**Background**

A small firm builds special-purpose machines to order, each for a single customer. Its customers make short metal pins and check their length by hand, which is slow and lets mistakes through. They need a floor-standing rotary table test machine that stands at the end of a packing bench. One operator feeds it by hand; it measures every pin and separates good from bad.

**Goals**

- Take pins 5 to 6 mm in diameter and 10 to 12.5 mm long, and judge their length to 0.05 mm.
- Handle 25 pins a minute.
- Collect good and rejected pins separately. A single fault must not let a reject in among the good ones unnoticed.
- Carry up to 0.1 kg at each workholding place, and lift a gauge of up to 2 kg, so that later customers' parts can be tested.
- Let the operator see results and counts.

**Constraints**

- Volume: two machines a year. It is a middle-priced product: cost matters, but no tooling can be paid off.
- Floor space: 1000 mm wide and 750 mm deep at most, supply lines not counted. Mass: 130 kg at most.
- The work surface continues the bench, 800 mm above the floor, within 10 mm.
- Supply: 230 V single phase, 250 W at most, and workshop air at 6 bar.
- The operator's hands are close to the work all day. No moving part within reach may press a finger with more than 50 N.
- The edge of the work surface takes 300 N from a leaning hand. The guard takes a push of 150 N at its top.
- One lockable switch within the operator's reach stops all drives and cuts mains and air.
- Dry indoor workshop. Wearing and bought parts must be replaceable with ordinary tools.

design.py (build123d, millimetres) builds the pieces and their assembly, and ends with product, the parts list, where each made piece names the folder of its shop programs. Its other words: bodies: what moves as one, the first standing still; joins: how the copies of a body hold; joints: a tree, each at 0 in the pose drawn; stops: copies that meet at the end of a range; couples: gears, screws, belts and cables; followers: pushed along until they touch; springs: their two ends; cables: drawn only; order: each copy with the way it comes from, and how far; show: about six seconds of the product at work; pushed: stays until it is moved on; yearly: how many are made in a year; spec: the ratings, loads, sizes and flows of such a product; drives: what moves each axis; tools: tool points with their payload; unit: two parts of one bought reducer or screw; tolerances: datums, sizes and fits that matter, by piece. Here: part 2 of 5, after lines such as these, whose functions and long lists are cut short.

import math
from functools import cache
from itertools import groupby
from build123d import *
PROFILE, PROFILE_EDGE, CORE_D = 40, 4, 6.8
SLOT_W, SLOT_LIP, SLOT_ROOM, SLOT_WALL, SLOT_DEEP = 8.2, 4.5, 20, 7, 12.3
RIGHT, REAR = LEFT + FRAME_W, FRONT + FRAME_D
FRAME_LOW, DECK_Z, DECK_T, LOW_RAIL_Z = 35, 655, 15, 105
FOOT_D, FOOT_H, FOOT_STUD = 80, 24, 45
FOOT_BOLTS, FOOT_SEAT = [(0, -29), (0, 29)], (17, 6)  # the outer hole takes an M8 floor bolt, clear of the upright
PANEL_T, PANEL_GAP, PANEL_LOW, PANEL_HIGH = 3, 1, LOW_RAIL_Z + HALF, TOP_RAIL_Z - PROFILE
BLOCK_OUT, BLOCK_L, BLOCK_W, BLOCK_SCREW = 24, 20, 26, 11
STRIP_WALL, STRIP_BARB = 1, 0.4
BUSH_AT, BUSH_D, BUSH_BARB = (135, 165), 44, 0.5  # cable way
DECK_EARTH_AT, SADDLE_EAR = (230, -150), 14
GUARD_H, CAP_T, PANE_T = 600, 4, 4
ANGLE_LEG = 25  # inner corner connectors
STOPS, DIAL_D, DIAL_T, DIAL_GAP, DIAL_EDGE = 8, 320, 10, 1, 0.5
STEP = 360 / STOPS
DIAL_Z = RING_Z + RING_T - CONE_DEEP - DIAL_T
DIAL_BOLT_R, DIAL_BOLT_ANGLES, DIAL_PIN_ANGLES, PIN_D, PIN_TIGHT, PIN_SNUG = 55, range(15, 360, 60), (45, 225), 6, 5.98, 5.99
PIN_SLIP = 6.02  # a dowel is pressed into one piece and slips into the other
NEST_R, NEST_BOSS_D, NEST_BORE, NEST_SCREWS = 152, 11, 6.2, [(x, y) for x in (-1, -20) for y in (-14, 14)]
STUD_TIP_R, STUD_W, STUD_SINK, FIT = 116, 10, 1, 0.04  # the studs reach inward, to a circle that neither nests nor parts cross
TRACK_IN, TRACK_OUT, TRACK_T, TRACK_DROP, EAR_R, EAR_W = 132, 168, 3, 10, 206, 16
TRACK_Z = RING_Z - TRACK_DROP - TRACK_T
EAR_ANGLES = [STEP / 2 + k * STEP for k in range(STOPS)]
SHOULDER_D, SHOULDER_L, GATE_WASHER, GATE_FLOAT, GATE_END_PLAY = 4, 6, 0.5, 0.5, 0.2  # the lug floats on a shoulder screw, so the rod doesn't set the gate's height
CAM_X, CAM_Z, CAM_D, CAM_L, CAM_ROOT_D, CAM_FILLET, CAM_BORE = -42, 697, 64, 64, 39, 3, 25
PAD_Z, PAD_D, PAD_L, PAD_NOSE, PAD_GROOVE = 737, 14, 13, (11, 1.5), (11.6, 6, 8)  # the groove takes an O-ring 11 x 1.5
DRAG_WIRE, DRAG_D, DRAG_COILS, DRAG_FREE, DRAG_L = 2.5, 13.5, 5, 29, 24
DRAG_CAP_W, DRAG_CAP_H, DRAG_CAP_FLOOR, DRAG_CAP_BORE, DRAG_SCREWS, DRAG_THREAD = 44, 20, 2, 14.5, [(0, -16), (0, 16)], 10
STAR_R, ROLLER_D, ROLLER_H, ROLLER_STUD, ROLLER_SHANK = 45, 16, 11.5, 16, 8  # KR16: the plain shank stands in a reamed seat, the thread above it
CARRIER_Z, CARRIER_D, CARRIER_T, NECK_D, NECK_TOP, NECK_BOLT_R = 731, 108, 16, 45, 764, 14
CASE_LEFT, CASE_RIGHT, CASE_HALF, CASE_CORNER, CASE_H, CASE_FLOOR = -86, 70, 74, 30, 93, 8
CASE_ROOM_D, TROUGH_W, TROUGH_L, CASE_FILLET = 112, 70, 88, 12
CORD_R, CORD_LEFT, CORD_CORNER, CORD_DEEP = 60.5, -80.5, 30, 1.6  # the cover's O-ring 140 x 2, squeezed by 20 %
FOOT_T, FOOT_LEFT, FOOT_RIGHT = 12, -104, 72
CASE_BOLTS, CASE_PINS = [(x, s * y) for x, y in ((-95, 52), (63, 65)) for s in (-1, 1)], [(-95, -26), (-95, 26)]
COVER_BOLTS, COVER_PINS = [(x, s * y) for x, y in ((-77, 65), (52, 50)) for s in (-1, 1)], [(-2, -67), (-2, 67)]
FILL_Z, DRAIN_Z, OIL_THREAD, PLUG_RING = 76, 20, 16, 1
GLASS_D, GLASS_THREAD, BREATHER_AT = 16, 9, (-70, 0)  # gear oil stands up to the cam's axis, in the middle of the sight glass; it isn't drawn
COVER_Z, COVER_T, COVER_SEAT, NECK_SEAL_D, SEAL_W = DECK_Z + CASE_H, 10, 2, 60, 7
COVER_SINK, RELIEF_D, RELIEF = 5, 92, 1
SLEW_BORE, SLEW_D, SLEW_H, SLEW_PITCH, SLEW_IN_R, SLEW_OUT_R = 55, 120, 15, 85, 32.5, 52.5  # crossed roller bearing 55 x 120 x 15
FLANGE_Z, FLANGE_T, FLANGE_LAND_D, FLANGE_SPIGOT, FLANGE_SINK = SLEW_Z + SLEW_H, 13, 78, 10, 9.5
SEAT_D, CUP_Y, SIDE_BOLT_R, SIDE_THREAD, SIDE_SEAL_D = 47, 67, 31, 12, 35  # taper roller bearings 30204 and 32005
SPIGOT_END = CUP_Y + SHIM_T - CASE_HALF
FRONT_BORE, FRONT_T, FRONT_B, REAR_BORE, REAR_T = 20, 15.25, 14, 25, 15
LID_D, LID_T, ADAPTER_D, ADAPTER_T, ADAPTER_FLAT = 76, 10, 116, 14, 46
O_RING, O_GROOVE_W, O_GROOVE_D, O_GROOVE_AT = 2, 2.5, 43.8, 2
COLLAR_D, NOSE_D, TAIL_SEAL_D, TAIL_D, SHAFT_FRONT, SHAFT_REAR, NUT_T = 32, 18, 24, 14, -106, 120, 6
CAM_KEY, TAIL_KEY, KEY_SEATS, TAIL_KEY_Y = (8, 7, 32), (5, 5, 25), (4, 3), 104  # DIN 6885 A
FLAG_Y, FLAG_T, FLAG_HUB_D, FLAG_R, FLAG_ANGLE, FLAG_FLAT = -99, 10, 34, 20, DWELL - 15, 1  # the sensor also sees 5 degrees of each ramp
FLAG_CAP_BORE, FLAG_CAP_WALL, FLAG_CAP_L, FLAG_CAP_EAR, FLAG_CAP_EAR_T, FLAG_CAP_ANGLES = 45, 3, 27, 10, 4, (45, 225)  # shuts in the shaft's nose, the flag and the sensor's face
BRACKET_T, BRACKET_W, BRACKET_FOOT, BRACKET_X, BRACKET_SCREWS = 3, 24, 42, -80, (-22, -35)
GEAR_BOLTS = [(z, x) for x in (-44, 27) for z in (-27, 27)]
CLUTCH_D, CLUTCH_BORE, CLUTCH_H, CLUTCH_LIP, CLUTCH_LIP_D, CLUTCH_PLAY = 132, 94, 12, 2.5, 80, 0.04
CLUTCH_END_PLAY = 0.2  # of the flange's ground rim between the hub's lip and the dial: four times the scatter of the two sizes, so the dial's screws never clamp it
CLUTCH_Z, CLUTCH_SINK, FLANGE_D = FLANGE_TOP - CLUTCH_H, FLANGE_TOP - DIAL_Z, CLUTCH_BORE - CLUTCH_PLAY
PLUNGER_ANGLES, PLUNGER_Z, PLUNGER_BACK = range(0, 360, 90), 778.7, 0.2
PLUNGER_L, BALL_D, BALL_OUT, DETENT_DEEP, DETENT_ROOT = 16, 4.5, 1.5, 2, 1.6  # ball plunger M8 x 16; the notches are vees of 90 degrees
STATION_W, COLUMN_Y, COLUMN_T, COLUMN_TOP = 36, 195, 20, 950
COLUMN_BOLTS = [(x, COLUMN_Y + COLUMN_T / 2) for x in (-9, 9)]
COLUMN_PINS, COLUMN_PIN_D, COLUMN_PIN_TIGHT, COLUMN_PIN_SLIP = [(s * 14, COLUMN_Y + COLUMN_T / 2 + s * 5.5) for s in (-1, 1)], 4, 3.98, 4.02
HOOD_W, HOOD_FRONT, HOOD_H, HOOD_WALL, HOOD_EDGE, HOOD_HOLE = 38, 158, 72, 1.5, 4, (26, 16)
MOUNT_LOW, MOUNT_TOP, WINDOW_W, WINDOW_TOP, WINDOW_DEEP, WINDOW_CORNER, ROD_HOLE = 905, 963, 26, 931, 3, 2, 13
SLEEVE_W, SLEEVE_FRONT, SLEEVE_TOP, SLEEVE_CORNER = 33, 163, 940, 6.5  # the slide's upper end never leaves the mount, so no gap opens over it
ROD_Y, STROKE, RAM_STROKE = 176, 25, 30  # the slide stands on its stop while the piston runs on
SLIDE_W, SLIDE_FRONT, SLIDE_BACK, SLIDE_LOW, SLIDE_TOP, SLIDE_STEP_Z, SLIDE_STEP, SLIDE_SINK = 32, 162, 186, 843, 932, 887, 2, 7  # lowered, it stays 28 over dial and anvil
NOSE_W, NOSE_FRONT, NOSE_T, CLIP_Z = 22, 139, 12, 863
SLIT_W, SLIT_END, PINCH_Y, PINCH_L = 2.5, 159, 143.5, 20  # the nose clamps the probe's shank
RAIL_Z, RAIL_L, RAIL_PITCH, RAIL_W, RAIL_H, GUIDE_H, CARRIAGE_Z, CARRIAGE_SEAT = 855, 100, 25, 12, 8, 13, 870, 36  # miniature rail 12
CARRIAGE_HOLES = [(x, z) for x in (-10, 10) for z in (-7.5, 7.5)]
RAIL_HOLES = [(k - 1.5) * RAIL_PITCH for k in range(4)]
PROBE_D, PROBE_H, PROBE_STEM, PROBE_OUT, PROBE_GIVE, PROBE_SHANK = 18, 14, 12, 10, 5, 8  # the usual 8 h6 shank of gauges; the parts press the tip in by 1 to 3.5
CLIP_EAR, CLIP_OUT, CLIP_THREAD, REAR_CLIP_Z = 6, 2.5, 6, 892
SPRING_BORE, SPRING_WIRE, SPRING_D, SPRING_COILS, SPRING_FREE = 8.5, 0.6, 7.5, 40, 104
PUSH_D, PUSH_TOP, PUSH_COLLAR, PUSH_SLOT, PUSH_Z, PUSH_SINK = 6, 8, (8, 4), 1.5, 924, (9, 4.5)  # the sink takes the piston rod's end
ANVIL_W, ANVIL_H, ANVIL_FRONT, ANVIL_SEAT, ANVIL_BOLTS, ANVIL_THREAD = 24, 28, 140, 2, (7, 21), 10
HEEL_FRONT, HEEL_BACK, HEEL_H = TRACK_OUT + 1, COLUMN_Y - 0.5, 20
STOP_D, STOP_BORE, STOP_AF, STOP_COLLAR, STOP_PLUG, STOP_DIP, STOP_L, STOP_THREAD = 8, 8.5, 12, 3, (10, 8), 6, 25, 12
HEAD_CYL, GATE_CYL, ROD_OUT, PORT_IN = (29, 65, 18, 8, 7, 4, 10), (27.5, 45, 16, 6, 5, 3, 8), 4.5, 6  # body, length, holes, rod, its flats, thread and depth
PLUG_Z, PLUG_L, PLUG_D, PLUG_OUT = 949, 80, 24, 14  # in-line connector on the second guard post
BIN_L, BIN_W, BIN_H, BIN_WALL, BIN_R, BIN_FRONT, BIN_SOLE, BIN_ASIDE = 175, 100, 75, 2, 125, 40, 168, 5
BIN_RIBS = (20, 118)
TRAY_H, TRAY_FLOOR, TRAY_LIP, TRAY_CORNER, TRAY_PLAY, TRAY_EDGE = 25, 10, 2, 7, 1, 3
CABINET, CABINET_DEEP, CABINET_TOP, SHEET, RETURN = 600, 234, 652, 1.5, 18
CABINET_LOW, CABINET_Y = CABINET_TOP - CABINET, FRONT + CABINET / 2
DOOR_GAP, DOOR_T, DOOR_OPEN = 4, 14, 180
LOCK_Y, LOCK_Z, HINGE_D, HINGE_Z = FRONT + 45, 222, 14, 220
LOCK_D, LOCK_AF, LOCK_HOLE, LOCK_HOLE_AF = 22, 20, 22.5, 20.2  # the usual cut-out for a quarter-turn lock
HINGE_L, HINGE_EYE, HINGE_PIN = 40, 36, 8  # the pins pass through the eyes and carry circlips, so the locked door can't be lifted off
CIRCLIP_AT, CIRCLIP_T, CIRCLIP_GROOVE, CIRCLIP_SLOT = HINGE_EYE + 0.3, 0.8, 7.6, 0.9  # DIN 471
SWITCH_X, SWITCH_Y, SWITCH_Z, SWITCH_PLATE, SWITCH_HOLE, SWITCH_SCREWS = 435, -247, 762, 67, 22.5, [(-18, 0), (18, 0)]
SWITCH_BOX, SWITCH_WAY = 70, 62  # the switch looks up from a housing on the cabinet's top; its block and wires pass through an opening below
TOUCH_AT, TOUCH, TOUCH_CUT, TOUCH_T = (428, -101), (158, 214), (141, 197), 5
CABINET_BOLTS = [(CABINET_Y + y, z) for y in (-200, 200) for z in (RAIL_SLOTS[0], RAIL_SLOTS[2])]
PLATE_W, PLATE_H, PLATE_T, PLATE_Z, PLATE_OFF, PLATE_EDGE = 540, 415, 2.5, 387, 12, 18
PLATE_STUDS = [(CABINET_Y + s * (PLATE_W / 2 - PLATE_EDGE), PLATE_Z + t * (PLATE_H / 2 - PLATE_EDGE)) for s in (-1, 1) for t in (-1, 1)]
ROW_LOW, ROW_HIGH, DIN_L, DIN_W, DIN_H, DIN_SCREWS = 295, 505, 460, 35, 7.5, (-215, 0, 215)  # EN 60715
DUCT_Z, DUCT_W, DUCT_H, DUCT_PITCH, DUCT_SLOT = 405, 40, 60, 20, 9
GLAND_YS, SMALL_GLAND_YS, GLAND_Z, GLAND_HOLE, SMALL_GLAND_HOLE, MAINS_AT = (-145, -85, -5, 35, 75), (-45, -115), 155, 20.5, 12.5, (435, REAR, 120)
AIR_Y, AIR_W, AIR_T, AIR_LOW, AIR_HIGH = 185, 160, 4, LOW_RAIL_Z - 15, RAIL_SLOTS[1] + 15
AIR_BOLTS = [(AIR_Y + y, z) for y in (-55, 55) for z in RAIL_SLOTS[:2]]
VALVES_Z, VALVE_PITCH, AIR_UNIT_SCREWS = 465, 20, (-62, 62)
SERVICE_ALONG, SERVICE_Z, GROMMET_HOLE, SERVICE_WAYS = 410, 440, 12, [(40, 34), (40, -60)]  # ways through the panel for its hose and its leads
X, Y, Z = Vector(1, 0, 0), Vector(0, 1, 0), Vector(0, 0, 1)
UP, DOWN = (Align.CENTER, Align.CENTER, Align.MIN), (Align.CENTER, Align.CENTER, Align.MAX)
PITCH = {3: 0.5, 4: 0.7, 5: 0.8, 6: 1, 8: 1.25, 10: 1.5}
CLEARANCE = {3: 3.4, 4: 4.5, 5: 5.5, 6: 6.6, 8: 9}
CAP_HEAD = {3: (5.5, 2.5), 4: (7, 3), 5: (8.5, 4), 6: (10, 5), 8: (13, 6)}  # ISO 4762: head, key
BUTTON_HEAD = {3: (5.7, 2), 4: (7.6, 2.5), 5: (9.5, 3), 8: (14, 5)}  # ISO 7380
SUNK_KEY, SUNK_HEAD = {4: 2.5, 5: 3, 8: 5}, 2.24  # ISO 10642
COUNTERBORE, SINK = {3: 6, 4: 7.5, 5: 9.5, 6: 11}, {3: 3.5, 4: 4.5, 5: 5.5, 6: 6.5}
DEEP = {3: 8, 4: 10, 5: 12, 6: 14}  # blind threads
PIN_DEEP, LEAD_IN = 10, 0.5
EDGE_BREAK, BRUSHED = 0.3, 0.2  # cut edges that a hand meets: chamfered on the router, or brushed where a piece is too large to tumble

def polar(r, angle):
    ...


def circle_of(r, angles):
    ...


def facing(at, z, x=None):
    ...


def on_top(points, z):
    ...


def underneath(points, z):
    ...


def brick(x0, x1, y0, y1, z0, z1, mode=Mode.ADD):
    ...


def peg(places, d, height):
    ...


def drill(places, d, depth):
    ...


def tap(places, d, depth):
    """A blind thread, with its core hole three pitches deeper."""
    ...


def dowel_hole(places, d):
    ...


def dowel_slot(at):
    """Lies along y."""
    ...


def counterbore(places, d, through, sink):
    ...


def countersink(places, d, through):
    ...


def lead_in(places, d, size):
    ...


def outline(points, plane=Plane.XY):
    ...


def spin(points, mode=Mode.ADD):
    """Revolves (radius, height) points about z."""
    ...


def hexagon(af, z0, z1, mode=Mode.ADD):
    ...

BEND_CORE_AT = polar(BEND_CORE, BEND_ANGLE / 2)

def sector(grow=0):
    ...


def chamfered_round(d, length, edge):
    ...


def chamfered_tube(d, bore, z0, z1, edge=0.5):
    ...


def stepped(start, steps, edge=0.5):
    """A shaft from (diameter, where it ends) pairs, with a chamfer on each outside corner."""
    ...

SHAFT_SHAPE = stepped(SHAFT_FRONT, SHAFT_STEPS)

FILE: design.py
KEYWAYS = [(CAM_KEY, CAM_BORE / 2 - KEY_SEATS[0], 0), (TAIL_KEY, TAIL_D / 2 - KEY_SEATS[1], TAIL_KEY_Y)]  # key, floor, middle
SPACER_SHAPE = chamfered_tube(COLLAR_D, FRONT_BORE + 0.2, 0, CUP_Y - FRONT_T - CAM_L / 2)


def make_cam_shaft():
    with BuildPart() as shaft:
        spin(SHAFT_SHAPE)
        for (width, height, length), floor, middle in KEYWAYS:
            with BuildSketch(Plane((floor, 0, middle), Z, X)):
                SlotOverall(length, width)
            extrude(amount=height, mode=Mode.SUBTRACT)
        brick(NOSE_D / 2 - FLAG_FLAT, NOSE_D, -NOSE_D, NOSE_D, SHAFT_FRONT, FLAG_Y + FLAG_T / 2, Mode.SUBTRACT)
    return shaft.part


def make_cam_spacer():
    with BuildPart() as spacer:
        spin(SPACER_SHAPE)
    return spacer.part


def case_outline():
    corner = [(CASE_RIGHT - CASE_CORNER, CASE_HALF), (CASE_RIGHT, CASE_HALF - CASE_CORNER)]
    with BuildSketch() as plan:
        add(outline([(CASE_LEFT, CASE_HALF), *corner, *[(x, -y) for x, y in corner[::-1]], (CASE_LEFT, -CASE_HALF)][::-1]))
        fillet(plan.vertices(), 4)
    return plan.sketch


SIDE_BOLTS = circle_of(SIDE_BOLT_R, range(0, 360, 90))
SEATS = [facing((CAM_X, s * CASE_HALF, CAM_Z - DECK_Z), Y * s, Z) for s in (-1, 1)]
OIL_PORTS, GLASS_PORT = [facing((CASE_LEFT, 0, FILL_Z), -X), facing((CASE_RIGHT, 0, DRAIN_Z), X)], [facing((CASE_LEFT, 0, CAM_Z - DECK_Z), -X)]

PAD_PORT = facing((CASE_RIGHT, 0, PAD_Z - DECK_Z), X, Z)
DRAG_HOLES = [PAD_PORT * Pos(x, y) for x, y in DRAG_SCREWS]


def cord_line(grow=0):
    """The cover's O-ring runs round the oil room, inside the screws and dowels."""
    with BuildSketch() as plan:
        with BuildLine():
            FilletPolyline((0, CORD_R + grow), (CORD_LEFT - grow, CORD_R + grow), (CORD_LEFT - grow, -CORD_R - grow), (0, -CORD_R - grow), radius=CORD_CORNER + grow)
            CenterArc((0, 0), CORD_R + grow, -90, 180)
        make_face()
    return plan.sketch


def make_indexer_housing():
    with BuildPart() as case:
        with BuildSketch():
            with Locations(((FOOT_LEFT + FOOT_RIGHT) / 2, 0)):
                RectangleRounded(FOOT_RIGHT - FOOT_LEFT, 2 * CASE_HALF, 6)
        extrude(amount=FOOT_T)
        extrude(case_outline(), CASE_H)
        with BuildSketch(Plane.XY.offset(CASE_FLOOR)):
            Circle(CASE_ROOM_D / 2)
            with Locations((CAM_X, 0)):
                RectangleRounded(TROUGH_W, TROUGH_L, CASE_FILLET)
        extrude(amount=CASE_H, mode=Mode.SUBTRACT)
        with BuildSketch(Plane.XY.offset(CASE_H - CORD_DEEP)) as cord_groove:
            add(cord_line(O_GROOVE_W / 2))
            add(cord_line(-O_GROOVE_W / 2), mode=Mode.SUBTRACT)
        extrude(cord_groove.sketch, CORD_DEEP, Z, mode=Mode.SUBTRACT)
        drill(SEATS, SEAT_D, CASE_HALF)
        lead_in(SEATS, SEAT_D, 2 * LEAD_IN)
        tap([seat * Pos(x, y) for seat in SEATS for x, y in SIDE_BOLTS], 6, SIDE_THREAD)
        tap(on_top(COVER_BOLTS, CASE_H), 6, DEEP[6])
        dowel_hole(on_top(COVER_PINS, CASE_H), PIN_SNUG)
        drill(on_top(CASE_BOLTS, FOOT_T), CLEARANCE[6], FOOT_T)
        drill(on_top(CASE_PINS[:1], FOOT_T), PIN_D, FOOT_T)
        extrude(dowel_slot(CASE_PINS[1]), FOOT_T, mode=Mode.SUBTRACT)
        drill(OIL_PORTS, 10, OIL_THREAD)  # M10 x 1
        drill(GLASS_PORT, GLASS_D, GLASS_THREAD)  # M16 x 1.5
        drill([PAD_PORT], PAD_D, CASE_RIGHT - CARRIER_D / 2)
        lead_in([PAD_PORT], PAD_D, LEAD_IN)
        tap(DRAG_HOLES, 5, DRAG_THREAD)
    return case.part


SLEW_ANGLES = range(0, 360, 45)


def make_indexer_cover():
    seat = COVER_T - COVER_SEAT
    with BuildPart() as cover:
        extrude(case_outline(), COVER_T)
        drill([Pos(0, 0, COVER_T)], SLEW_D + FIT, COVER_SEAT)
        lead_in([Pos(0, 0, COVER_T)], SLEW_D + FIT, LEAD_IN)
        drill([Pos(0, 0, seat)], RELIEF_D, RELIEF)  # clears the inner ring
        drill([Pos(0, 0, seat)], NECK_SEAL_D, seat)
        lead_in([Pos(0, 0, seat - RELIEF)], NECK_SEAL_D, LEAD_IN)
        drill(on_top(circle_of(SLEW_OUT_R, SLEW_ANGLES), seat), 5, seat)
        counterbore(on_top(COVER_BOLTS, COVER_T), 6, COVER_T, COVER_SINK)
        drill(on_top(COVER_PINS[:1], COVER_T), PIN_D, COVER_T)
        extrude(dowel_slot(COVER_PINS[1]), COVER_T, mode=Mode.SUBTRACT)
        drill(on_top([BREATHER_AT], COVER_T), 10, COVER_T)  # M10 x 1
    return cover.part


def side_flange_shape(d, thickness, lip_d):
    """The face against the housing lies at z = 0; the spigot holds the bearing's cup through a shim."""
    end, r, seat = SPIGOT_END, (SEAT_D - FIT) / 2, thickness - 2
    return [(18.5, end), (r - 0.5, end), (r, end + 1), (r, 0), (d / 2 - 0.5, 0), (d / 2, 0.5), (d / 2, thickness - 0.5), (d / 2 - 0.5, thickness), (lip_d / 2, thickness), (lip_d / 2, seat),
            (SIDE_SEAL_D / 2, seat), (SIDE_SEAL_D / 2, seat - SEAL_W - 1), (18, seat - SEAL_W - 2), (18, end + 0.5)]


LID_SHAPE, ADAPTER_SHAPE = side_flange_shape(LID_D, LID_T, 28), side_flange_shape(ADAPTER_D, ADAPTER_T, 28)
O_GROOVE = (O_GROOVE_D, -O_GROOVE_AT - O_GROOVE_W, -O_GROOVE_AT)
FLAG_CAP_SCREWS = circle_of(SIDE_BOLT_R, FLAG_CAP_ANGLES)


def groove(d, z0, z1):
    spin([(d / 2, z0), (d / 2 + 3, z0), (d / 2 + 3, z1), (d / 2, z1)], Mode.SUBTRACT)


def make_bearing_lid():
    with BuildPart() as lid:
        spin(LID_SHAPE)
        groove(*O_GROOVE)
        drill(on_top(SIDE_BOLTS, LID_T), CLEARANCE[6], LID_T)
        drill(on_top(FLAG_CAP_SCREWS, LID_T), 4, LID_T)
    return lid.part


def make_gearbox_adapter():
    with BuildPart() as adapter:
        spin(ADAPTER_SHAPE)
        groove(*O_GROOVE)
        counterbore(on_top(SIDE_BOLTS, ADAPTER_T), 6, ADAPTER_T, SINK[6])
        drill(on_top(GEAR_BOLTS, ADAPTER_T), 6, ADAPTER_T)
        brick(-ADAPTER_D, -ADAPTER_FLAT, -ADAPTER_D, ADAPTER_D, 0, ADAPTER_T, Mode.SUBTRACT)  # clears the motor's flange
    return adapter.part


CARRIER_SHAPE = stepped(0, [(CARRIER_D, CARRIER_T), (NECK_D - 0.02, NECK_TOP - CARRIER_Z)], 0.8)
NECK_BOLTS, NECK_PIN = circle_of(NECK_BOLT_R, range(45, 360, 90)), [polar(NECK_BOLT_R + 2, 0)]
ROLLERS = circle_of(STAR_R, EAR_ANGLES)


def make_roller_carrier():
    top = NECK_TOP - CARRIER_Z
    with BuildPart() as carrier:
        spin(CARRIER_SHAPE)
        drill(on_top(ROLLERS, CARRIER_T), 6, CARRIER_T)
        tap(on_top(NECK_BOLTS, top), 6, DEEP[6])
        dowel_hole(on_top(NECK_PIN, top), PIN_TIGHT)
    return carrier.part


PAD_SHAPE = stepped(0, [PAD_NOSE, (PAD_D - FIT, PAD_L)], 0.3)
PAD_BACK = CARRIER_D / 2 + PAD_L
DRAG_CAP_L = PAD_BACK + DRAG_L + DRAG_CAP_FLOOR - CASE_RIGHT


def make_drag_pad():
    """Its nose lies at z = 0."""
    with BuildPart() as pad:
        spin(PAD_SHAPE)
        groove(*PAD_GROOVE)
    return pad.part


def coil(d, wire, length):
    with BuildPart() as spring:
        Cylinder(d / 2, length, align=UP)
        drill([Pos(0, 0, length)], d - 2 * wire, length)
    return spring.part


def make_drag_spring():
    return coil(DRAG_D, DRAG_WIRE, DRAG_L)


def make_drag_cap():
    """The face against the housing lies at z = 0."""
    with BuildPart() as cap:
        with BuildSketch():
            RectangleRounded(DRAG_CAP_H, DRAG_CAP_W, 3)
        extrude(amount=DRAG_CAP_L)
        drill(underneath([(0, 0)], 0), DRAG_CAP_BORE, DRAG_CAP_L - DRAG_CAP_FLOOR)
        lead_in(underneath([(0, 0)], 0), DRAG_CAP_BORE, LEAD_IN)
        counterbore(on_top(DRAG_SCREWS, DRAG_CAP_L), 5, DRAG_CAP_L, SINK[5])
    return cap.part


FLANGE_RIM, SPIGOT_D = CLUTCH_Z + CLUTCH_LIP + CLUTCH_END_PLAY - FLANGE_Z, SLEW_BORE - 0.02
DETENT_R, DETENT_ANGLES = FLANGE_D / 2 - DETENT_DEEP, [k * STEP for k in range(STOPS)]


def flange_shape(stock=0):
    """stock: a side, on the three fits and the rim's two faces, which are ground."""
    bore, floor = NECK_D / 2 - stock, NECK_TOP - FLANGE_Z
    socket = [(0, floor), (bore, floor), (bore, 0.5 + stock - FLANGE_SPIGOT), (NECK_D / 2 + 0.5, -FLANGE_SPIGOT)]
    return socket + stepped(-FLANGE_SPIGOT, [(SPIGOT_D + 2 * stock, 0), (FLANGE_LAND_D, FLANGE_RIM - stock), (FLANGE_D + 2 * stock, FLANGE_T + stock)], 0.5 + stock)[1:]


def detent(reach=2 * DETENT_DEEP):
    with BuildSketch() as vee:
        Polygon((DETENT_R, 0), (DETENT_R + reach, -reach), (DETENT_R + reach, reach), align=None)
        fillet(vee.vertices().sort_by(Axis.X)[0], DETENT_ROOT)
    return vee.sketch


def make_output_flange():
    with BuildPart() as flange:
        spin(flange_shape())
        with BuildSketch() as notches:
            with Locations(*[Rot(0, 0, a) for a in DETENT_ANGLES]):
                add(detent())
        extrude(notches.sketch, FLANGE_T, mode=Mode.SUBTRACT)
        counterbore(on_top(circle_of(SLEW_IN_R, SLEW_ANGLES), FLANGE_T), 5, FLANGE_T, FLANGE_SINK)
        counterbore(on_top(NECK_BOLTS, FLANGE_T), 6, FLANGE_T + FLANGE_SPIGOT, FLANGE_SINK)
        drill(on_top(NECK_PIN, FLANGE_T), PIN_SLIP, FLANGE_T + FLANGE_SPIGOT)
    return flange.part


CLUTCH_SHAPE = [(CLUTCH_LIP_D / 2, 0.5), (CLUTCH_LIP_D / 2 + 0.5, 0), *chamfered_tube(CLUTCH_D, CLUTCH_BORE, 0, CLUTCH_H)[1:-1], (CLUTCH_BORE / 2, CLUTCH_LIP), (CLUTCH_LIP_D / 2, CLUTCH_LIP)]
PLUNGER_HOLES = [Rot(0, 0, a) * facing((CLUTCH_D / 2, 0, PLUNGER_Z - CLUTCH_Z), X) for a in PLUNGER_ANGLES]


def make_dial_hub():
    """Turns on the flange's rim when the clutch lets go; its lip lies under that rim."""
    with BuildPart() as hub:
        spin(CLUTCH_SHAPE)
        drill(on_top(circle_of(DIAL_BOLT_R, DIAL_BOLT_ANGLES), CLUTCH_H), 5, CLUTCH_H)
        drill(on_top(circle_of(DIAL_BOLT_R, DIAL_PIN_ANGLES), CLUTCH_H), PIN_TIGHT, CLUTCH_H)
        drill(PLUNGER_HOLES, 8, (CLUTCH_D - CLUTCH_BORE) / 2 + 1)
    return hub.part


FLAG_HOLE = [facing((FLAG_HUB_D / 2, 0, FLAG_T / 2), X)]


def make_dwell_flag():
    """A low lobe between ramps."""
    hub, half = FLAG_HUB_D / 2, FLAG_ANGLE / 2
    foot = half + math.degrees(math.acos(hub / FLAG_R))
    with BuildPart() as flag:
        with BuildSketch():
            with BuildLine():
                CenterArc((0, 0), FLAG_R, -90 - half, FLAG_ANGLE)
                CenterArc((0, 0), hub, foot - 90, 360 - 2 * foot)
                for s in (-1, 1):
                    Line(polar(FLAG_R, s * half - 90), polar(hub, s * foot - 90))
            make_face()
            Circle((NOSE_D + FIT) / 2, mode=Mode.SUBTRACT)
        extrude(amount=FLAG_T)
        drill(FLAG_HOLE, 5, FLAG_HUB_D / 2)
    return flag.part


def bent_strip(points, thickness, plane):
    """Sheet inside the corner points of its outer face, bent on a radius of one thickness; the points run counter-clockwise."""
    corners = [Vector(*p) for p in points]
    normals = [(b - a).normalized().rotate(Axis.Z, 90) * thickness for a, b in zip(corners, corners[1:])]
    inner = [corners[0] + normals[0]] + [c + m + n for c, m, n in zip(corners[1:-1], normals, normals[1:])] + [corners[-1] + normals[-1]]
    with BuildSketch(plane) as strip:
        with BuildLine():
            FilletPolyline(*corners, radius=2 * thickness)
            FilletPolyline(*inner, radius=thickness)
            Line(corners[0], inner[0])
            Line(corners[-1], inner[-1])
        make_face()
    return strip.sketch


BRACKET_H, BRACKET_HOLE = CAM_Z - DECK_Z + BRACKET_W / 2, 8.5


def make_flag_cap():
    """The rim against the bearing lid lies at z = 0; the sensor looks in from +y."""
    r = FLAG_CAP_BORE / 2 + FLAG_CAP_WALL
    with BuildPart() as cap:
        Cylinder(r, FLAG_CAP_L, align=UP)
        fillet(cap.edges().group_by(Axis.Z)[-1], FLAG_CAP_WALL)
        with BuildSketch():
            SlotCenterToCenter(2 * SIDE_BOLT_R, FLAG_CAP_EAR, rotation=FLAG_CAP_ANGLES[0])
        extrude(amount=FLAG_CAP_EAR_T)
        drill(underneath([(0, 0)], 0), FLAG_CAP_BORE, FLAG_CAP_L - FLAG_CAP_WALL)
        drill(on_top(FLAG_CAP_SCREWS, FLAG_CAP_EAR_T), CLEARANCE[4], FLAG_CAP_EAR_T)
        drill([facing((0, r, -FLAG_Y - CASE_HALF - LID_T), Y)], BRACKET_HOLE + 0.5, r)
    return cap.part


def make_sensor_bracket():
    with BuildPart() as bracket:
        extrude(bent_strip([(-BRACKET_FOOT, 0), (0, 0), (0, BRACKET_H)], BRACKET_T, Plane.XZ), BRACKET_W / 2, both=True)
        drill(on_top([(x, 0) for x in BRACKET_SCREWS], BRACKET_T), CLEARANCE[4], BRACKET_T)
        drill([facing((0, 0, CAM_Z - DECK_Z), X)], BRACKET_HOLE, BRACKET_T)
    return bracket.part


# ---------------------------------------------------------------- test station

COLUMN_BACK = COLUMN_Y + COLUMN_T
HEAD_HOLES = [(x * HEAD_CYL[2] / 2, ROD_Y + y * HEAD_CYL[2] / 2) for x in (-1, 1) for y in (-1, 1)]
PUSH_L, PUSH_NECK, STOP_NECK = MOUNT_TOP - ROD_OUT - PUSH_Z, (2.9, 1.5), (7.7, 2.5)  # thread reliefs: diameter, width
PUSH_SHAPE = stepped(-PUSH_COLLAR[1], [(PUSH_COLLAR[0], 0), (PUSH_D, PUSH_L), (PUSH_NECK[0], PUSH_L + PUSH_NECK[1]), (4, PUSH_L + PUSH_TOP)], 0.4)
STOP_TAIL = SLIDE_LOW - TRACK_Z - HEEL_H + STOP_DIP
STOP_SHAPE = stepped(-STOP_TAIL, [(STOP_D, -STOP_COLLAR), (STOP_AF + 2, 0), STOP_NECK, STOP_PLUG], 0.8)
STOP_TOP, SPRING_Z = SLIDE_LOW - STOP_TAIL - STROKE, SLIDE_LOW + STOP_PLUG[1]
SPRING_L = PUSH_Z - PUSH_COLLAR[1] - SPRING_Z
SLIDE_H, PLUG_THREAD = SLIDE_TOP - SLIDE_LOW, STOP_PLUG[1] + 2.5
COLUMN_H = COLUMN_TOP - DECK_Z
GUIDE_HOLES = [facing((0, COLUMN_Y, RAIL_Z + z - DECK_Z), -Y) for z in RAIL_HOLES]
REAR_CLIP_HOLE = [facing((0, COLUMN_BACK, REAR_CLIP_Z + CLIP_EAR - DECK_Z), Y)]
ANVIL_SCREW_HOLES = [facing((0, COLUMN_BACK, TRACK_Z - z - DECK_Z), Y) for z in ANVIL_BOLTS]
ANVIL_BACK = COLUMN_Y + ANVIL_SEAT
ANVIL_HOLES = [facing((0, ANVIL_BACK, -z), Y) for z in ANVIL_BOLTS]
SLIDE_HOLES = [facing((x, SLIDE_FRONT, CARRIAGE_Z + z - SLIDE_LOW), -Y) for x, z in CARRIAGE_HOLES]
CLIP_HOLE = [facing((0, SLIDE_FRONT, CLIP_Z + CLIP_EAR - SLIDE_LOW), -Y)]
PUSH_HOLE, SPRING_HOLE, PROBE_HOLE = on_top([(0, ROD_Y)], SLIDE_H), underneath([(0, ROD_Y)], 0), underneath([(0, NEST_R)], 0)
PINCH_HOLE = [facing((NOSE_W / 2, PINCH_Y, NOSE_T / 2), X)]
STOP_HOLE, STOP_SCREW_HOLE = on_top([(0, ROD_Y)], HEEL_H), underneath([(0, ROD_Y)], -ANVIL_H)
HEAD_SINK = MOUNT_TOP - SLEEVE_TOP - 13
ANVIL_SLOT = (TRACK_Z - ANVIL_H - DECK_Z, TRACK_Z + FIT - DECK_Z)


def make_column():
    with BuildPart() as column:
        brick(-STATION_W / 2, STATION_W / 2, COLUMN_Y, COLUMN_BACK, 0, COLUMN_H)
        brick(-STATION_W / 2, STATION_W / 2, COLUMN_Y, ANVIL_BACK, *ANVIL_SLOT, Mode.SUBTRACT)
        tap(underneath(COLUMN_BOLTS, 0), 6, DEEP[6])
        drill(underneath(COLUMN_PINS, 0), COLUMN_PIN_SLIP, PIN_DEEP + 2)
        tap(on_top(COLUMN_BOLTS, COLUMN_H), 5, DEEP[5])
        tap(GUIDE_HOLES + REAR_CLIP_HOLE, 3, DEEP[3])
        counterbore(ANVIL_SCREW_HOLES, 6, COLUMN_T, SINK[6])
    return column.part

def make_anvil():
    """Backs the track under the probe; its heel holds the head's stop."""
    with BuildPart() as anvil:
        side = [(ANVIL_FRONT, 0), (ANVIL_FRONT, -ANVIL_H / 2), (TRACK_OUT, -ANVIL_H), (ANVIL_BACK, -ANVIL_H), (ANVIL_BACK, 0)]
        extrude(outline(side, Plane.YZ), ANVIL_W / 2, both=True)
        brick(-ANVIL_W / 2, ANVIL_W / 2, HEEL_FRONT, HEEL_BACK, 0, HEEL_H)
        tap(ANVIL_HOLES, 6, ANVIL_THREAD)
        drill(STOP_HOLE, STOP_BORE, HEEL_H + ANVIL_H - STOP_THREAD)
        lead_in(STOP_HOLE, STOP_BORE, LEAD_IN)
        drill(STOP_SCREW_HOLE, 5, STOP_THREAD)
    return anvil.part


DIAL_TOP = DIAL_Z + DIAL_T


def mount_notch(width, top, corner, y):
    """Open toward the mount's lower edge; it lies across the mount at this depth."""
    with BuildSketch(Plane.XZ.offset(-y)) as notch:
        RectangleRounded(width, 2 * (top - MOUNT_LOW), corner)
    return notch.sketch


def make_cylinder_mount():
    high = MOUNT_TOP - MOUNT_LOW
    with BuildPart() as mount:
        brick(-HOOD_W / 2, HOOD_W / 2, HOOD_FRONT, COLUMN_Y - 0.2, 0, high)
        brick(-HOOD_W / 2, HOOD_W / 2, HOOD_FRONT, COLUMN_BACK, COLUMN_TOP - MOUNT_LOW, high)
        extrude(mount_notch(SLEEVE_W, SLEEVE_TOP, SLEEVE_CORNER, SLEEVE_FRONT), COLUMN_Y - SLEEVE_FRONT, Y, mode=Mode.SUBTRACT)
        extrude(mount_notch(WINDOW_W, WINDOW_TOP, WINDOW_CORNER, HOOD_FRONT), WINDOW_DEEP, Y, mode=Mode.SUBTRACT)
        drill([Pos(0, ROD_Y, high)], ROD_HOLE, high)
        counterbore(underneath(HEAD_HOLES, SLEEVE_TOP - MOUNT_LOW - 1), 4, high, HEAD_SINK + 1)
        counterbore(on_top(COLUMN_BOLTS, high), 5, MOUNT_TOP - COLUMN_TOP, SINK[5])
    return mount.part


def make_slide():
    step, seat, upper = SLIDE_STEP_Z - SLIDE_LOW, CARRIAGE_Z - SLIDE_LOW, SLIDE_FRONT + SLIDE_STEP
    side = [(NOSE_FRONT, 0), (SLIDE_BACK, 0), (SLIDE_BACK, SLIDE_H), (upper, SLIDE_H), (upper, step), (SLIDE_FRONT, step - SLIDE_STEP), (SLIDE_FRONT, NOSE_T), (NOSE_FRONT, NOSE_T)]
    with BuildPart() as slide:
        extrude(outline(side, Plane.YZ), SLIDE_W / 2, both=True)
        for s in (-1, 1):
            brick(s * NOSE_W / 2, s * SLIDE_W, NOSE_FRONT, SLIDE_FRONT, 0, NOSE_T, Mode.SUBTRACT)
        brick(-SLIDE_W, SLIDE_W, COLUMN_Y - GUIDE_H, SLIDE_BACK, seat - CARRIAGE_SEAT / 2, seat + CARRIAGE_SEAT / 2, Mode.SUBTRACT)
        counterbore(SLIDE_HOLES, 3, SLIDE_BACK - SLIDE_FRONT, SLIDE_SINK)
        tap(CLIP_HOLE, 3, CLIP_THREAD)
        drill(SPRING_HOLE, SPRING_BORE, PUSH_Z - SLIDE_LOW)
        drill(SPRING_HOLE, STOP_PLUG[0], PLUG_THREAD)
        drill(PUSH_HOLE, CLEARANCE[PUSH_D], SLIDE_H)
        drill(PUSH_HOLE, *PUSH_SINK)
        drill(PROBE_HOLE, PROBE_SHANK, NOSE_T)
        with BuildSketch() as slit:
            with Locations((0, NOSE_FRONT)):
                SlotCenterToCenter(2 * (SLIT_END - NOSE_FRONT), SLIT_W, rotation=90)
        extrude(slit.sketch, NOSE_T, mode=Mode.SUBTRACT)
        drill(PINCH_HOLE, CLEARANCE[3], NOSE_W / 2)
        drill(PINCH_HOLE, 3, NOSE_W)
    return slide.part


def make_push_rod():
    """The collar's lifting face lies at z = 0; a screwdriver turns it through the slide's bore."""
    with BuildPart() as rod:
        spin(PUSH_SHAPE)
        brick(-PUSH_D, PUSH_D, -PUSH_SLOT / 2, PUSH_SLOT / 2, -PUSH_COLLAR[1], PUSH_SLOT - PUSH_COLLAR[1], Mode.SUBTRACT)
    return rod.part


def make_head_spring():
    return coil(SPRING_D, SPRING_WIRE, SPRING_L)


def make_stop_rod():
    """Shuts the slide's bore under the spring; its collar's upper face lies at z = 0."""
    with BuildPart() as rod:
        spin(STOP_SHAPE)
        hexagon(STOP_AF, -STOP_TAIL, STOP_PLUG[1], Mode.INTERSECT)
    return rod.part


HOOD_SCREWS, HOSE_Y = HEAD_HOLES[::2], ROD_Y + HEAD_CYL[0] / 2 + 10


def make_hood():
    deep = COLUMN_BACK - HOOD_FRONT
    with BuildPart() as hood:
        with BuildSketch():
            with Locations((0, HOOD_FRONT + deep / 2)):
                RectangleRounded(HOOD_W, deep, HOOD_EDGE)
        extrude(amount=HOOD_H)
        fillet(hood.edges().group_by(Axis.Z)[-1], 1.5)
        with BuildSketch():
            with Locations((0, HOOD_FRONT + deep / 2)):
                RectangleRounded(HOOD_W - 2 * HOOD_WALL, deep - 2 * HOOD_WALL, HOOD_EDGE - HOOD_WALL)
        extrude(amount=HOOD_H - HOOD_WALL, mode=Mode.SUBTRACT)
        peg(on_top(HOOD_SCREWS, HEAD_CYL[1]), 11, HOOD_H - HOOD_WALL - HEAD_CYL[1])
        countersink(on_top(HOOD_SCREWS, HOOD_H), 4, HOOD_H - HEAD_CYL[1])
        with BuildSketch(Plane.XY.offset(HOOD_H)):
            with Locations((0, HOSE_Y)):
                SlotOverall(*HOOD_HOLE)
        extrude(amount=-HOOD_WALL, mode=Mode.SUBTRACT)
    return hood.part


# ---------------------------------------------------------------- cabinet: its origin is the middle of its back wall's lower edge

CABINET_AT, END_LIP = Pos(RIGHT, CABINET_Y, CABINET_LOW), CABINET - 2 * RETURN - 1


def on_back_wall(points):
    return [facing((SHEET, y - CABINET_Y, z - CABINET_LOW), X) for y, z in points]


def folded_sheet(points, plane, width):
    """A strip of the cabinet's sheet, with the edges of its four cut faces brushed."""
    with BuildPart() as strip:
        extrude(bent_strip(points, SHEET, plane), width, plane.z_dir)
        chamfer(strip.faces().filter_by(GeomType.PLANE).sort_by(SortBy.AREA)[:4].edges(), BRUSHED)
    return strip.part


def make_cabinet_shell():
    half = CABINET / 2
    plan = [(CABINET_DEEP, half - RETURN), (CABINET_DEEP, half), (0, half), (0, -half), (CABINET_DEEP, -half), (CABINET_DEEP, RETURN - half)]
    with BuildPart() as shell:
        add(folded_sheet(plan, Plane.XY, CABINET))
        drill(on_back_wall(CABINET_BOLTS), CLEARANCE[8], SHEET)
        drill(on_back_wall([(y, GLAND_Z) for y in GLAND_YS]), GLAND_HOLE, SHEET)
        drill(on_back_wall([(y, GLAND_Z) for y in SMALL_GLAND_YS]), SMALL_GLAND_HOLE, SHEET)
        drill([Pos(-RIGHT, -CABINET_Y, -CABINET_LOW) * facing(MAINS_AT, Y)], GLAND_HOLE, SHEET)
        drill([CABINET_AT.inverse() * screw for screw in PIN_SCREWS], CLEARANCE[4], SHEET)
    return shell.part


def cabinet_end():
    """Lies between the walls, outer face at z = 0, with a lip that completes the door's frame."""
    flat = CABINET_DEEP - 3 * SHEET
    with BuildPart() as end:
        with BuildSketch() as plan:
            with Locations((SHEET + flat / 2, 0)):
                Rectangle(flat, CABINET - 2 * SHEET)
            fillet(plan.vertices().group_by(Axis.X)[0], SHEET)
        extrude(amount=SHEET)
        extrude(bent_strip([(SHEET + flat / 2, 0), (CABINET_DEEP, 0), (CABINET_DEEP, RETURN)], SHEET, Plane.XZ), END_LIP / 2, both=True)
    return end.part


def make_cabinet_top():
    with BuildPart() as top:
        add(cabinet_end())
        with BuildSketch():
            with Locations((TOUCH_AT[0] - RIGHT, CABINET_Y - TOUCH_AT[1])):
                RectangleRounded(*TOUCH_CUT, 1)
            with Locations((SWITCH_X - RIGHT, CABINET_Y - SWITCH_Y)):
                RectangleRounded(SWITCH_WAY, SWITCH_WAY, 1)
        extrude(amount=SHEET, mode=Mode.SUBTRACT)
    return top.part


def make_switch_housing():
    """Folded, with welded corners; it stands over the opening in the cabinet's top."""
    high, inside = SWITCH_Z - CABINET_TOP, SWITCH_BOX - 2 * SHEET
    with BuildPart() as housing:
        with BuildSketch():
            RectangleRounded(SWITCH_BOX, SWITCH_BOX, 2 * SHEET)
        extrude(amount=high)
        fillet(housing.edges().group_by(Axis.Z)[-1], 1)
        with BuildSketch():
            RectangleRounded(inside, inside, SHEET)
        extrude(amount=high - SHEET, mode=Mode.SUBTRACT)
        drill([Pos(0, 0, high)], SWITCH_HOLE, SHEET)
        drill(on_top(SWITCH_SCREWS, high), CLEARANCE[4], SHEET)
    return housing.part


def make_cabinet_floor():
    return cabinet_end()


def make_door():
    """The outer face lies at z = 0; x runs toward the locks, y up."""
    half, side = CABINET / 2, CABINET / 2 - 2 * SHEET
    flange = folded_sheet([(half - DOOR_T, 0), (half, 0), (half, DOOR_T)], Plane.XZ.offset(-side), 2 * side)
    with BuildPart() as door:
        Box(2 * side, 2 * side, SHEET, align=UP)
        with PolarLocations(0, 4):
            add(flange)
        with BuildSketch(*[Plane.XY.shift_origin((CABINET_Y - LOCK_Y, z, 0)) for z in (-LOCK_Z, LOCK_Z)]):
            Circle(LOCK_HOLE / 2)
            Rectangle(LOCK_HOLE_AF, 2 * LOCK_HOLE, mode=Mode.INTERSECT)
        extrude(amount=SHEET, mode=Mode.SUBTRACT)
        drill([DOOR_AT.inverse() * screw for screw in EYE_SCREWS], CLEARANCE[4], SHEET)
    return door.part


PLATE_HOLES = on_top([(y, z - PLATE_Z) for y in DIN_SCREWS for z in (ROW_LOW, DUCT_Z, ROW_HIGH)], PLATE_T)
AIR_UNIT_HOLES = on_top([(y, VALVES_Z - AIR_LOW) for y in AIR_UNIT_SCREWS], AIR_T)


def make_mounting_plate():
    with BuildPart() as plate:
        with BuildSketch():
            RectangleRounded(PLATE_W, PLATE_H, 5)
        extrude(amount=PLATE_T)
        drill(on_top([(y - CABINET_Y, z - PLATE_Z) for y, z in PLATE_STUDS], PLATE_T), CLEARANCE[8], PLATE_T)
        drill(PLATE_HOLES, CLEARANCE[4], PLATE_T)
    return plate.part


def make_air_plate():
    with BuildPart() as plate:
        with BuildSketch():
            RectangleRounded(AIR_W, AIR_HIGH - AIR_LOW, 5, align=(Align.CENTER, Align.MIN))
        extrude(amount=AIR_T)
        chamfer(plate.edges().filter_by(Plane.XY), BRUSHED)
        drill(on_top([(y - AIR_Y, z - AIR_LOW) for y, z in AIR_BOLTS], AIR_T), CLEARANCE[5], AIR_T)
        drill(AIR_UNIT_HOLES, 4, AIR_T)
    return plate.part


# ---------------------------------------------------------------- bought: fasteners

def shank(d, length):
    return [(0, -length), (d / 2 - 0.6 * PITCH[d], -length), (d / 2, 0.6 * PITCH[d] - length)]


@cache
def make_screw(name):
    """By its standard name, such as ISO4762 M6x20."""
    standard, size = name.split(" M")
    d, length = map(int, size.split("x"))
    with BuildPart() as screw:
        if standard == "ISO4762":
            (head, key), top = CAP_HEAD[d], d
            spin(shank(d, length) + [(d / 2, 0), (head / 2, 0), (head / 2, 0.9 * d), (head / 2 - 0.1 * d, d), (0, d)])
        elif standard == "ISO7380":
            (head, key), top = BUTTON_HEAD[d], 0.55 * d
            with BuildSketch(Plane.XZ):
                with BuildLine():
                    Polyline((0.2 * head, top), (0, top), *shank(d, length), (d / 2, 0), (head / 2, 0), (head / 2, 0.15 * top))
                    RadiusArc((head / 2, 0.15 * top), (0.2 * head, top), -0.6 * head)
                make_face()
            revolve(axis=Axis.Z)
        elif standard == "ISO10642":
            key, top = SUNK_KEY[d], 0
            spin(shank(d, length) + [(d / 2, (1 - SUNK_HEAD) * d / 2), (SUNK_HEAD * d / 2, 0), (0, 0)])
        else:
            key, top = d / 2, 0
            spin(shank(d, length) + [(d / 2, 0), (0, 0)])
        hexagon(key, top - 0.4 * d, top, Mode.SUBTRACT)
    return screw.part


@cache
def make_nut(d, af, high):
    with BuildPart() as nut:
        spin([(d / 2, 0), (af / 2, 0), (0.6 * af, 0.15 * high), (0.6 * af, 0.85 * high), (af / 2, high), (d / 2, high)])
        hexagon(af, 0, high, Mode.INTERSECT)
    return nut.part


@cache
def make_sleeve(d, bore, length):
    with BuildPart() as sleeve:
        spin([(bore / 2, 0), (d / 2, 0), (d / 2, length), (bore / 2, length)])
    return sleeve.part


@cache
def make_dowel(length, d=PIN_D):
    with BuildPart() as dowel:
        spin(chamfered_round(d, length, 0.5))
    return dowel.part


@cache
def make_circlip():
    """DIN 471, with its lugs toward +y."""
    inner, lug, gap = CIRCLIP_GROOVE / 2, 3.2, 1.8
    with BuildPart() as ring:
        with BuildSketch():
            with Locations((0, -0.3)):
                Circle(inner + 1.2)
            Rectangle(gap + 4.8, inner + lug, align=(Align.CENTER, Align.MIN))
            Circle(inner + lug, mode=Mode.INTERSECT)
            Circle(inner, mode=Mode.SUBTRACT)
            Rectangle(gap, 2 * HINGE_PIN, align=(Align.CENTER, Align.MIN), mode=Mode.SUBTRACT)
            with Locations((-2.1, 5.4), (2.1, 5.4)):
                Circle(0.6, mode=Mode.SUBTRACT)
        extrude(amount=CIRCLIP_T)
    return ring.part


def make_shoulder_screw():
    """The shoulder's end lies at z = 0."""
    with BuildPart() as screw:
        spin(stepped(-7, [(3, -1.5), (2.2, 0), (SHOULDER_D, SHOULDER_L), (7, SHOULDER_L + 3)], 0.15))
        hexagon(2, SHOULDER_L + 1.5, SHOULDER_L + 3, Mode.SUBTRACT)
    return screw.part


def make_plunger_body():
    """Its nose lies at z = 0."""
    lip = 0.06 * BALL_D
    with BuildPart() as body:
        spin(stepped(-PLUNGER_L, [(8, 0)], 0.64))
        drill([Pos(0, 0, 0)], BALL_D - 0.06, lip)  # rolled in, keeps the ball
        drill([Pos(0, 0, -lip)], BALL_D + 0.1, 0.6 * PLUNGER_L)  # the spring isn't drawn
        brick(-4, 4, -0.6, 0.6, -PLUNGER_L, 1.5 - PLUNGER_L, Mode.SUBTRACT)
    return body.part


def make_plunger_ball():
    with BuildPart() as ball:
        with Locations((0, 0, BALL_OUT - BALL_D / 2)):
            Sphere(BALL_D / 2)
    return ball.part


@cache
def make_slot_nut(d):
    """Its shoulders bear under the slot's lips at z = 0."""
    side = [(3.9, 1.2), (3.9, 0), (6.75, 0), (6.75, -4), (4.35, -6.4)]
    with BuildPart() as nut:
        extrude(outline([(-y, z) for y, z in side] + side[::-1], Plane.YZ), 1.4 * d, both=True)
        drill([Pos(0, 0, 1.2)], d, 8)
    return nut.part


@cache
def make_weld_stud(d, length):
    with BuildPart() as stud:
        spin([(0, 0), (d / 2 + 1, 0), (d / 2 + 1, 1), (d / 2, 1), (d / 2, length - 0.6), (d / 2 - 0.6, length), (0, length)])
    return stud.part


def make_key(width, height, length):
    with BuildPart() as key:
        with BuildSketch():
            SlotOverall(length, width)
        extrude(amount=height)
    return key.part


# ---------------------------------------------------------------- bought: profile fittings, feet and bins

def hammer_foot():
    drill_room = SLOT_W - 0.4
    peg([Pos(0, 0, -SLOT_LIP)], drill_room, SLOT_LIP)
    brick(-drill_room / 2 + 0.2, drill_room / 2 - 0.2, -7, 7, -SLOT_LIP - 3, -SLOT_LIP)


@cache
def make_panel_block():
    """Stands on the profile's face; the panel lies on its +y side."""
    with BuildPart() as block:
        with BuildSketch(Plane.XZ) as side:
            Rectangle(BLOCK_L, BLOCK_OUT, align=(Align.CENTER, Align.MIN))
            fillet(side.vertices().group_by(Axis.Y)[-1], 6)
        extrude(amount=BLOCK_W / 2, both=True)
        hammer_foot()
        drill([facing((0, BLOCK_W / 2, BLOCK_SCREW), Y)], 5, BLOCK_W)
    return block.part


@cache
def make_slot_strip(length):
    w, deep = SLOT_W / 2, SLOT_LIP + 1.2
    side = [(w, 0), (w, -SLOT_LIP), (w + STRIP_BARB, -SLOT_LIP), (w - 0.4, -deep), (w - STRIP_WALL, -deep), (w - STRIP_WALL, -STRIP_WALL)]
    with BuildPart() as strip:
        extrude(outline(side + [(-x, y) for x, y in side[::-1]]), length, Z)
    return strip.part


@cache
def make_corner_connector():
    """Lies in the post's slot and in the slot under the rail, about the corner between them."""
    a, b = SLOT_LIP, SLOT_LIP + 4.5
    with BuildPart() as angle:
        extrude(outline([(-a, -ANGLE_LEG), (-a, a), (ANGLE_LEG, a), (ANGLE_LEG, b), (-b, b), (-b, -ANGLE_LEG)], Plane.XZ), 3.9, both=True)
        brick(-b, -a, -7, 7, -ANGLE_LEG, b)
        brick(0.5, ANGLE_LEG, -7, 7, a, b)
        peg([Pos(ANGLE_LEG - 8, 0, 1), facing((-1, 0, 8 - ANGLE_LEG), -X)], 6, SLOT_DEEP - 1)  # its two set screws bear on the slots' floors
    return angle.part


@cache
def make_end_cap(bent):
    with BuildPart() as cap:
        with BuildSketch():
            add(sector()) if bent else RectangleRounded(PROFILE, PROFILE, PROFILE_EDGE)
        extrude(amount=CAP_T)
        chamfer(cap.edges().group_by(Axis.Z)[-1], 1)
        core = BEND_CORE_AT if bent else (0, 0)
        peg(underneath([core], 0), CORE_D - 0.8, 12)
        peg([place for z in (-3, -6, -9) for place in underneath([core], z)], CORE_D + 0.08, 1.5)  # ribs, sold 0.4 over the profile's core and drawn as crushed
    return cap.part


@cache
def make_foot():
    with BuildPart() as foot:
        spin([(0, 0), (FOOT_D / 2, 0), (FOOT_D / 2, 6), (FOOT_D / 2 - 3, 9), (14, FOOT_H - 8), (10, FOOT_H - 7), (0, FOOT_H - 7)])
        drill(on_top(FOOT_BOLTS, FOOT_H), CLEARANCE[8], FOOT_H)
        drill(on_top(FOOT_BOLTS, FOOT_H), FOOT_SEAT[0], FOOT_H - FOOT_SEAT[1])
        hexagon(14, FOOT_H - 7, FOOT_H)
        spin([(0, FOOT_H), (5, FOOT_H), (5, FOOT_H + FOOT_STUD - 1), (4, FOOT_H + FOOT_STUD), (0, FOOT_H + FOOT_STUD)])
    return foot.part


def snap_bush(d, thickness, flange, slits):
    """The plate's outer face lies at z = 0."""
    r = d / 2
    with BuildPart() as bush:
        spin([(r - 1.5, -thickness - 3), (r - 0.5, -thickness - 3), (r + BUSH_BARB, -thickness), (r, -thickness), (r, 0), (r + flange, 0), (r + flange, 2), (r, 2), (r - 1.5, 0.5)])
        with Locations((0, 0, -thickness / 3)):
            with PolarLocations(r, slits):
                Box(6, 1.5, thickness + 3, align=DOWN, mode=Mode.SUBTRACT)
    return bush.part


def make_deck_bush():
    return snap_bush(BUSH_D, DECK_T, 3, 6)


def make_grommet():
    return snap_bush(GROMMET_HOLE, PANEL_T, 2, 4)


@cache
def make_cable_saddle():
    with BuildPart() as saddle:
        brick(-5, 5, -10, 10, 0, 5)
        brick(-5, 5, 10, SADDLE_EAR + 5, 0, 2)
        brick(-5, 5, -8, 8, 0, 3.1, Mode.SUBTRACT)
        drill([Pos(0, SADDLE_EAR, 2)], CLEARANCE[4], 2)
    return saddle.part


@cache
def make_bin():
    """Open-fronted stacking bin; x runs from its back to its label."""
    slope, w, rim = BIN_H - BIN_FRONT, BIN_W / 2, 3
    side = lambda t, top: [(rim + t, t), (BIN_SOLE - 1 - t, t), (BIN_L - t, 10), (BIN_L - t, top), (rim + t, top)]
    with BuildPart() as box:
        extrude(outline(side(0, BIN_H), Plane.XZ), w - rim, both=True)
        with BuildSketch(Plane.XY.offset(BIN_H - 8)):  # stacking rim
            RectangleRounded(BIN_L, BIN_W, 4, align=(Align.MIN, Align.CENTER))
        extrude(amount=8)
        with BuildSketch():  # runners
            RectangleRounded(BIN_SOLE - 3, BIN_W, TRAY_CORNER, align=(Align.MIN, Align.CENTER))
        extrude(amount=3)
        for x in BIN_RIBS:
            brick(x, x + BIN_WALL, -w, w, 0, BIN_H)
        extrude(outline(side(BIN_WALL, BIN_H), Plane.XZ), w - rim - BIN_WALL, both=True, mode=Mode.SUBTRACT)
        extrude(outline([(BIN_L, BIN_FRONT), (BIN_L, BIN_H), (BIN_L - slope, BIN_H), (BIN_L - BIN_WALL, BIN_FRONT)], Plane.XZ), w, both=True, mode=Mode.SUBTRACT)
        brick(BIN_L - 0.8, BIN_L, 8 - w, w - 8, 15, BIN_FRONT - 6, Mode.SUBTRACT)  # label pocket
    return box.part


@cache
def make_tie_mount():
    with BuildPart() as mount:
        brick(-5, 5, -8, 8, 0, PLUG_OUT - 3)
        with Locations(facing((0, 0, PLUG_OUT), X)):
            Cylinder(7, 5)
            Cylinder(5, 12, mode=Mode.SUBTRACT)
        brick(-2.5, 2.5, -3, 3, PLUG_OUT + 6, PLUG_OUT + 12)
        hammer_foot()
    return mount.part


def make_inline_connector():
    with BuildPart() as plug:
        with BuildSketch(Plane.XZ):
            with BuildLine():
                ThreePointArc((6, -PLUG_L / 2), (PLUG_D / 2, 0), (6, PLUG_L / 2))
                for s in (-1, 1):
                    Polyline((6, s * PLUG_L / 2), (5, s * PLUG_L / 2), (5, s * (PLUG_L / 2 + 14)), (0, s * (PLUG_L / 2 + 14)), (0, 0))
            make_face()
        revolve(axis=Axis.Z)
        groove(PLUG_D - 1.2, -0.4, 0.4)
    return plug.part


@cache
def make_cable_tie():
    with BuildPart() as tie:
        spin([(5.6, -1.8), (6.7, -1.8), (6.7, 1.8), (5.6, 1.8)])
        brick(6, 11, -2.5, 2.5, -3, 3)
    return tie.part


# ---------------------------------------------------------------- bought: bearings, seals and the gearmotor

TAPERS = {"30204": (FRONT_BORE, FRONT_T, FRONT_B, 12, 14, 13.134, 11.067, -77.809, 87.262), "32005": (REAR_BORE, REAR_T, REAR_T, 11.5, 19, 15.996, 13.995, -65.17, 74.429)}


def make_taper_cup(size):
    _, _, _, width, _, angle, _, apex, _ = TAPERS[size]
    race = lambda z: 0.04 + (z - apex) * math.tan(math.radians(angle))
    with BuildPart() as cup:
        spin([(race(0), 0), (SEAT_D / 2 - 0.6, 0), (SEAT_D / 2, 0.6), (SEAT_D / 2, width), (race(width), width)])
    return cup.part


def make_taper_cone(size):
    bore, total, width, _, rollers, angle, lean, apex, middle = TAPERS[size]
    half, long = math.radians(angle - lean), 0.68 * width
    race = lambda z: 0.3 + (z - apex) * math.tan(math.radians(lean) - half)
    low, high = total - 0.87 * width, total - 0.19 * width
    with BuildPart() as cone:
        with Locations(*[Rot(0, 0, 360 * k / rollers) * Pos(0, 0, apex) * Rot(0, lean, 0) * Pos(0, 0, middle) for k in range(rollers)]):
            Cone((middle - long / 2) * math.tan(half), (middle + long / 2) * math.tan(half), long)
        spin([(bore / 2, total - width), (race(low), total - width), (race(low), low), (race(high), high), (race(high) + 1.8, high), (race(high) + 1.8, total), (bore / 2 + 0.6, total), (bore / 2, total - 0.6)])
    return cone.part


def make_slew_outer():
    p, h, c = SLEW_PITCH / 2, 4.25, SLEW_H / 2
    with BuildPart() as ring:
        spin([(p + 0.25, 0), (SLEW_D / 2 - 0.7, 0), (SLEW_D / 2, 0.7), (SLEW_D / 2, SLEW_H - 0.7), (SLEW_D / 2 - 0.7, SLEW_H), (p + 0.25, SLEW_H), (p + 0.25, c + h - 0.2), (p + h + 0.05, c), (p + 0.25, c - h + 0.2)])
        counterbore(on_top(circle_of(SLEW_OUT_R, SLEW_ANGLES), SLEW_H), 5, SLEW_H, 5.4)
    return ring.part


def make_slew_inner():
    p, h, c = SLEW_PITCH / 2, 4.25, SLEW_H / 2
    with BuildPart() as ring:  # the crossed rollers are drawn as one ridge
        spin([(SLEW_BORE / 2 + 0.7, 0), (p - 0.25, 0), (p - 0.25, c - h), (p, c - h), (p + h, c), (p, c + h), (p - 0.25, c + h), (p - 0.25, SLEW_H), (SLEW_BORE / 2 + 0.7, SLEW_H), (SLEW_BORE / 2, SLEW_H - 0.7), (SLEW_BORE / 2, 0.7)])
        drill(on_top(circle_of(SLEW_IN_R, SLEW_ANGLES), SLEW_H), 5, SLEW_H)
    return ring.part


@cache
def make_roller():
    with BuildPart() as roller:
        spin(stepped(-ROLLER_H, [(ROLLER_D, -0.5), (11, 0), (6, ROLLER_STUD)], 0.3))
        hexagon(4, -ROLLER_H, 3 - ROLLER_H, Mode.SUBTRACT)
    return roller.part


def make_lip_seal(d, outer):
    """The air side lies at z = 0."""
    r, h = d / 2, (outer - d) / 2
    case = [(0.93, 0), (1, 0.1), (1, 0.9), (0.93, 1), (0.76, 1), (0.72, 0.95), (0.72, 0.28)]
    lip = [(0.3, 0.28), (0.25, 0.42), (0.4, 0.6), (0.4, 0.76), (0.3, 0.95), (0.23, 0.95), (0, 0.72), (0.2, 0.28), (0.22, 0)]
    with BuildPart() as seal:
        spin([(r + a * h, b * SEAL_W) for a, b in case] + [(r + a * SEAL_W, b * SEAL_W) for a, b in lip])
    return seal.part


@cache
def make_o_ring():
    with BuildPart() as ring:
        Torus((SEAT_D - 2 * O_RING) / 2 + O_RING / 2 + 0.2, O_RING / 2)
    return ring.part


def make_pad_seal():
    with BuildPart() as ring:
        Torus((PAD_D + PAD_GROOVE[0]) / 4, 0.75)
    return ring.part


def make_cover_seal():
    with BuildPart() as ring:
        with BuildSketch(Plane.YZ):
            with Locations((CORD_R, 0)):
                Circle(O_RING / 2)
        sweep(path=cord_line().wire())
    return ring.part


def make_shaft_nut():
    with BuildPart() as nut:
        spin([(FRONT_BORE / 2, 0), (13, 0), (16, 1.7), (16, NUT_T), (FRONT_BORE / 2, NUT_T)])
        with PolarLocations(16, 4):
            Box(4, 4, 3 * NUT_T, mode=Mode.SUBTRACT)
    return nut.part


@cache
def make_oil_plug():
    with BuildPart() as plug:
        spin(stepped(-8, [(10, 0), (14, 3)]))
        hexagon(5, -2, 3, Mode.SUBTRACT)
    return plug.part


def make_breather():
    with BuildPart() as plug:
        spin(stepped(-8, [(10, 0), (12, 10)]))
        hexagon(13, 0, 5)
        drill(underneath([(0, 0)], -8), 4, 16)
        drill([facing((6, 0, 7), X)], 2, 12)
    return plug.part


def make_sight_glass():
    with BuildPart() as glass:
        spin(stepped(-8, [(GLASS_D, 0), (22, 2)]))
        hexagon(19, 2, 7)
        drill([Pos(0, 0, 7)], 11, 2)
        drill(underneath([(0, 0)], -8), 11, 11)
    return glass.part


WHEEL_R, WORM_R, MOTOR_SHAFT = 22, 7.5, 9
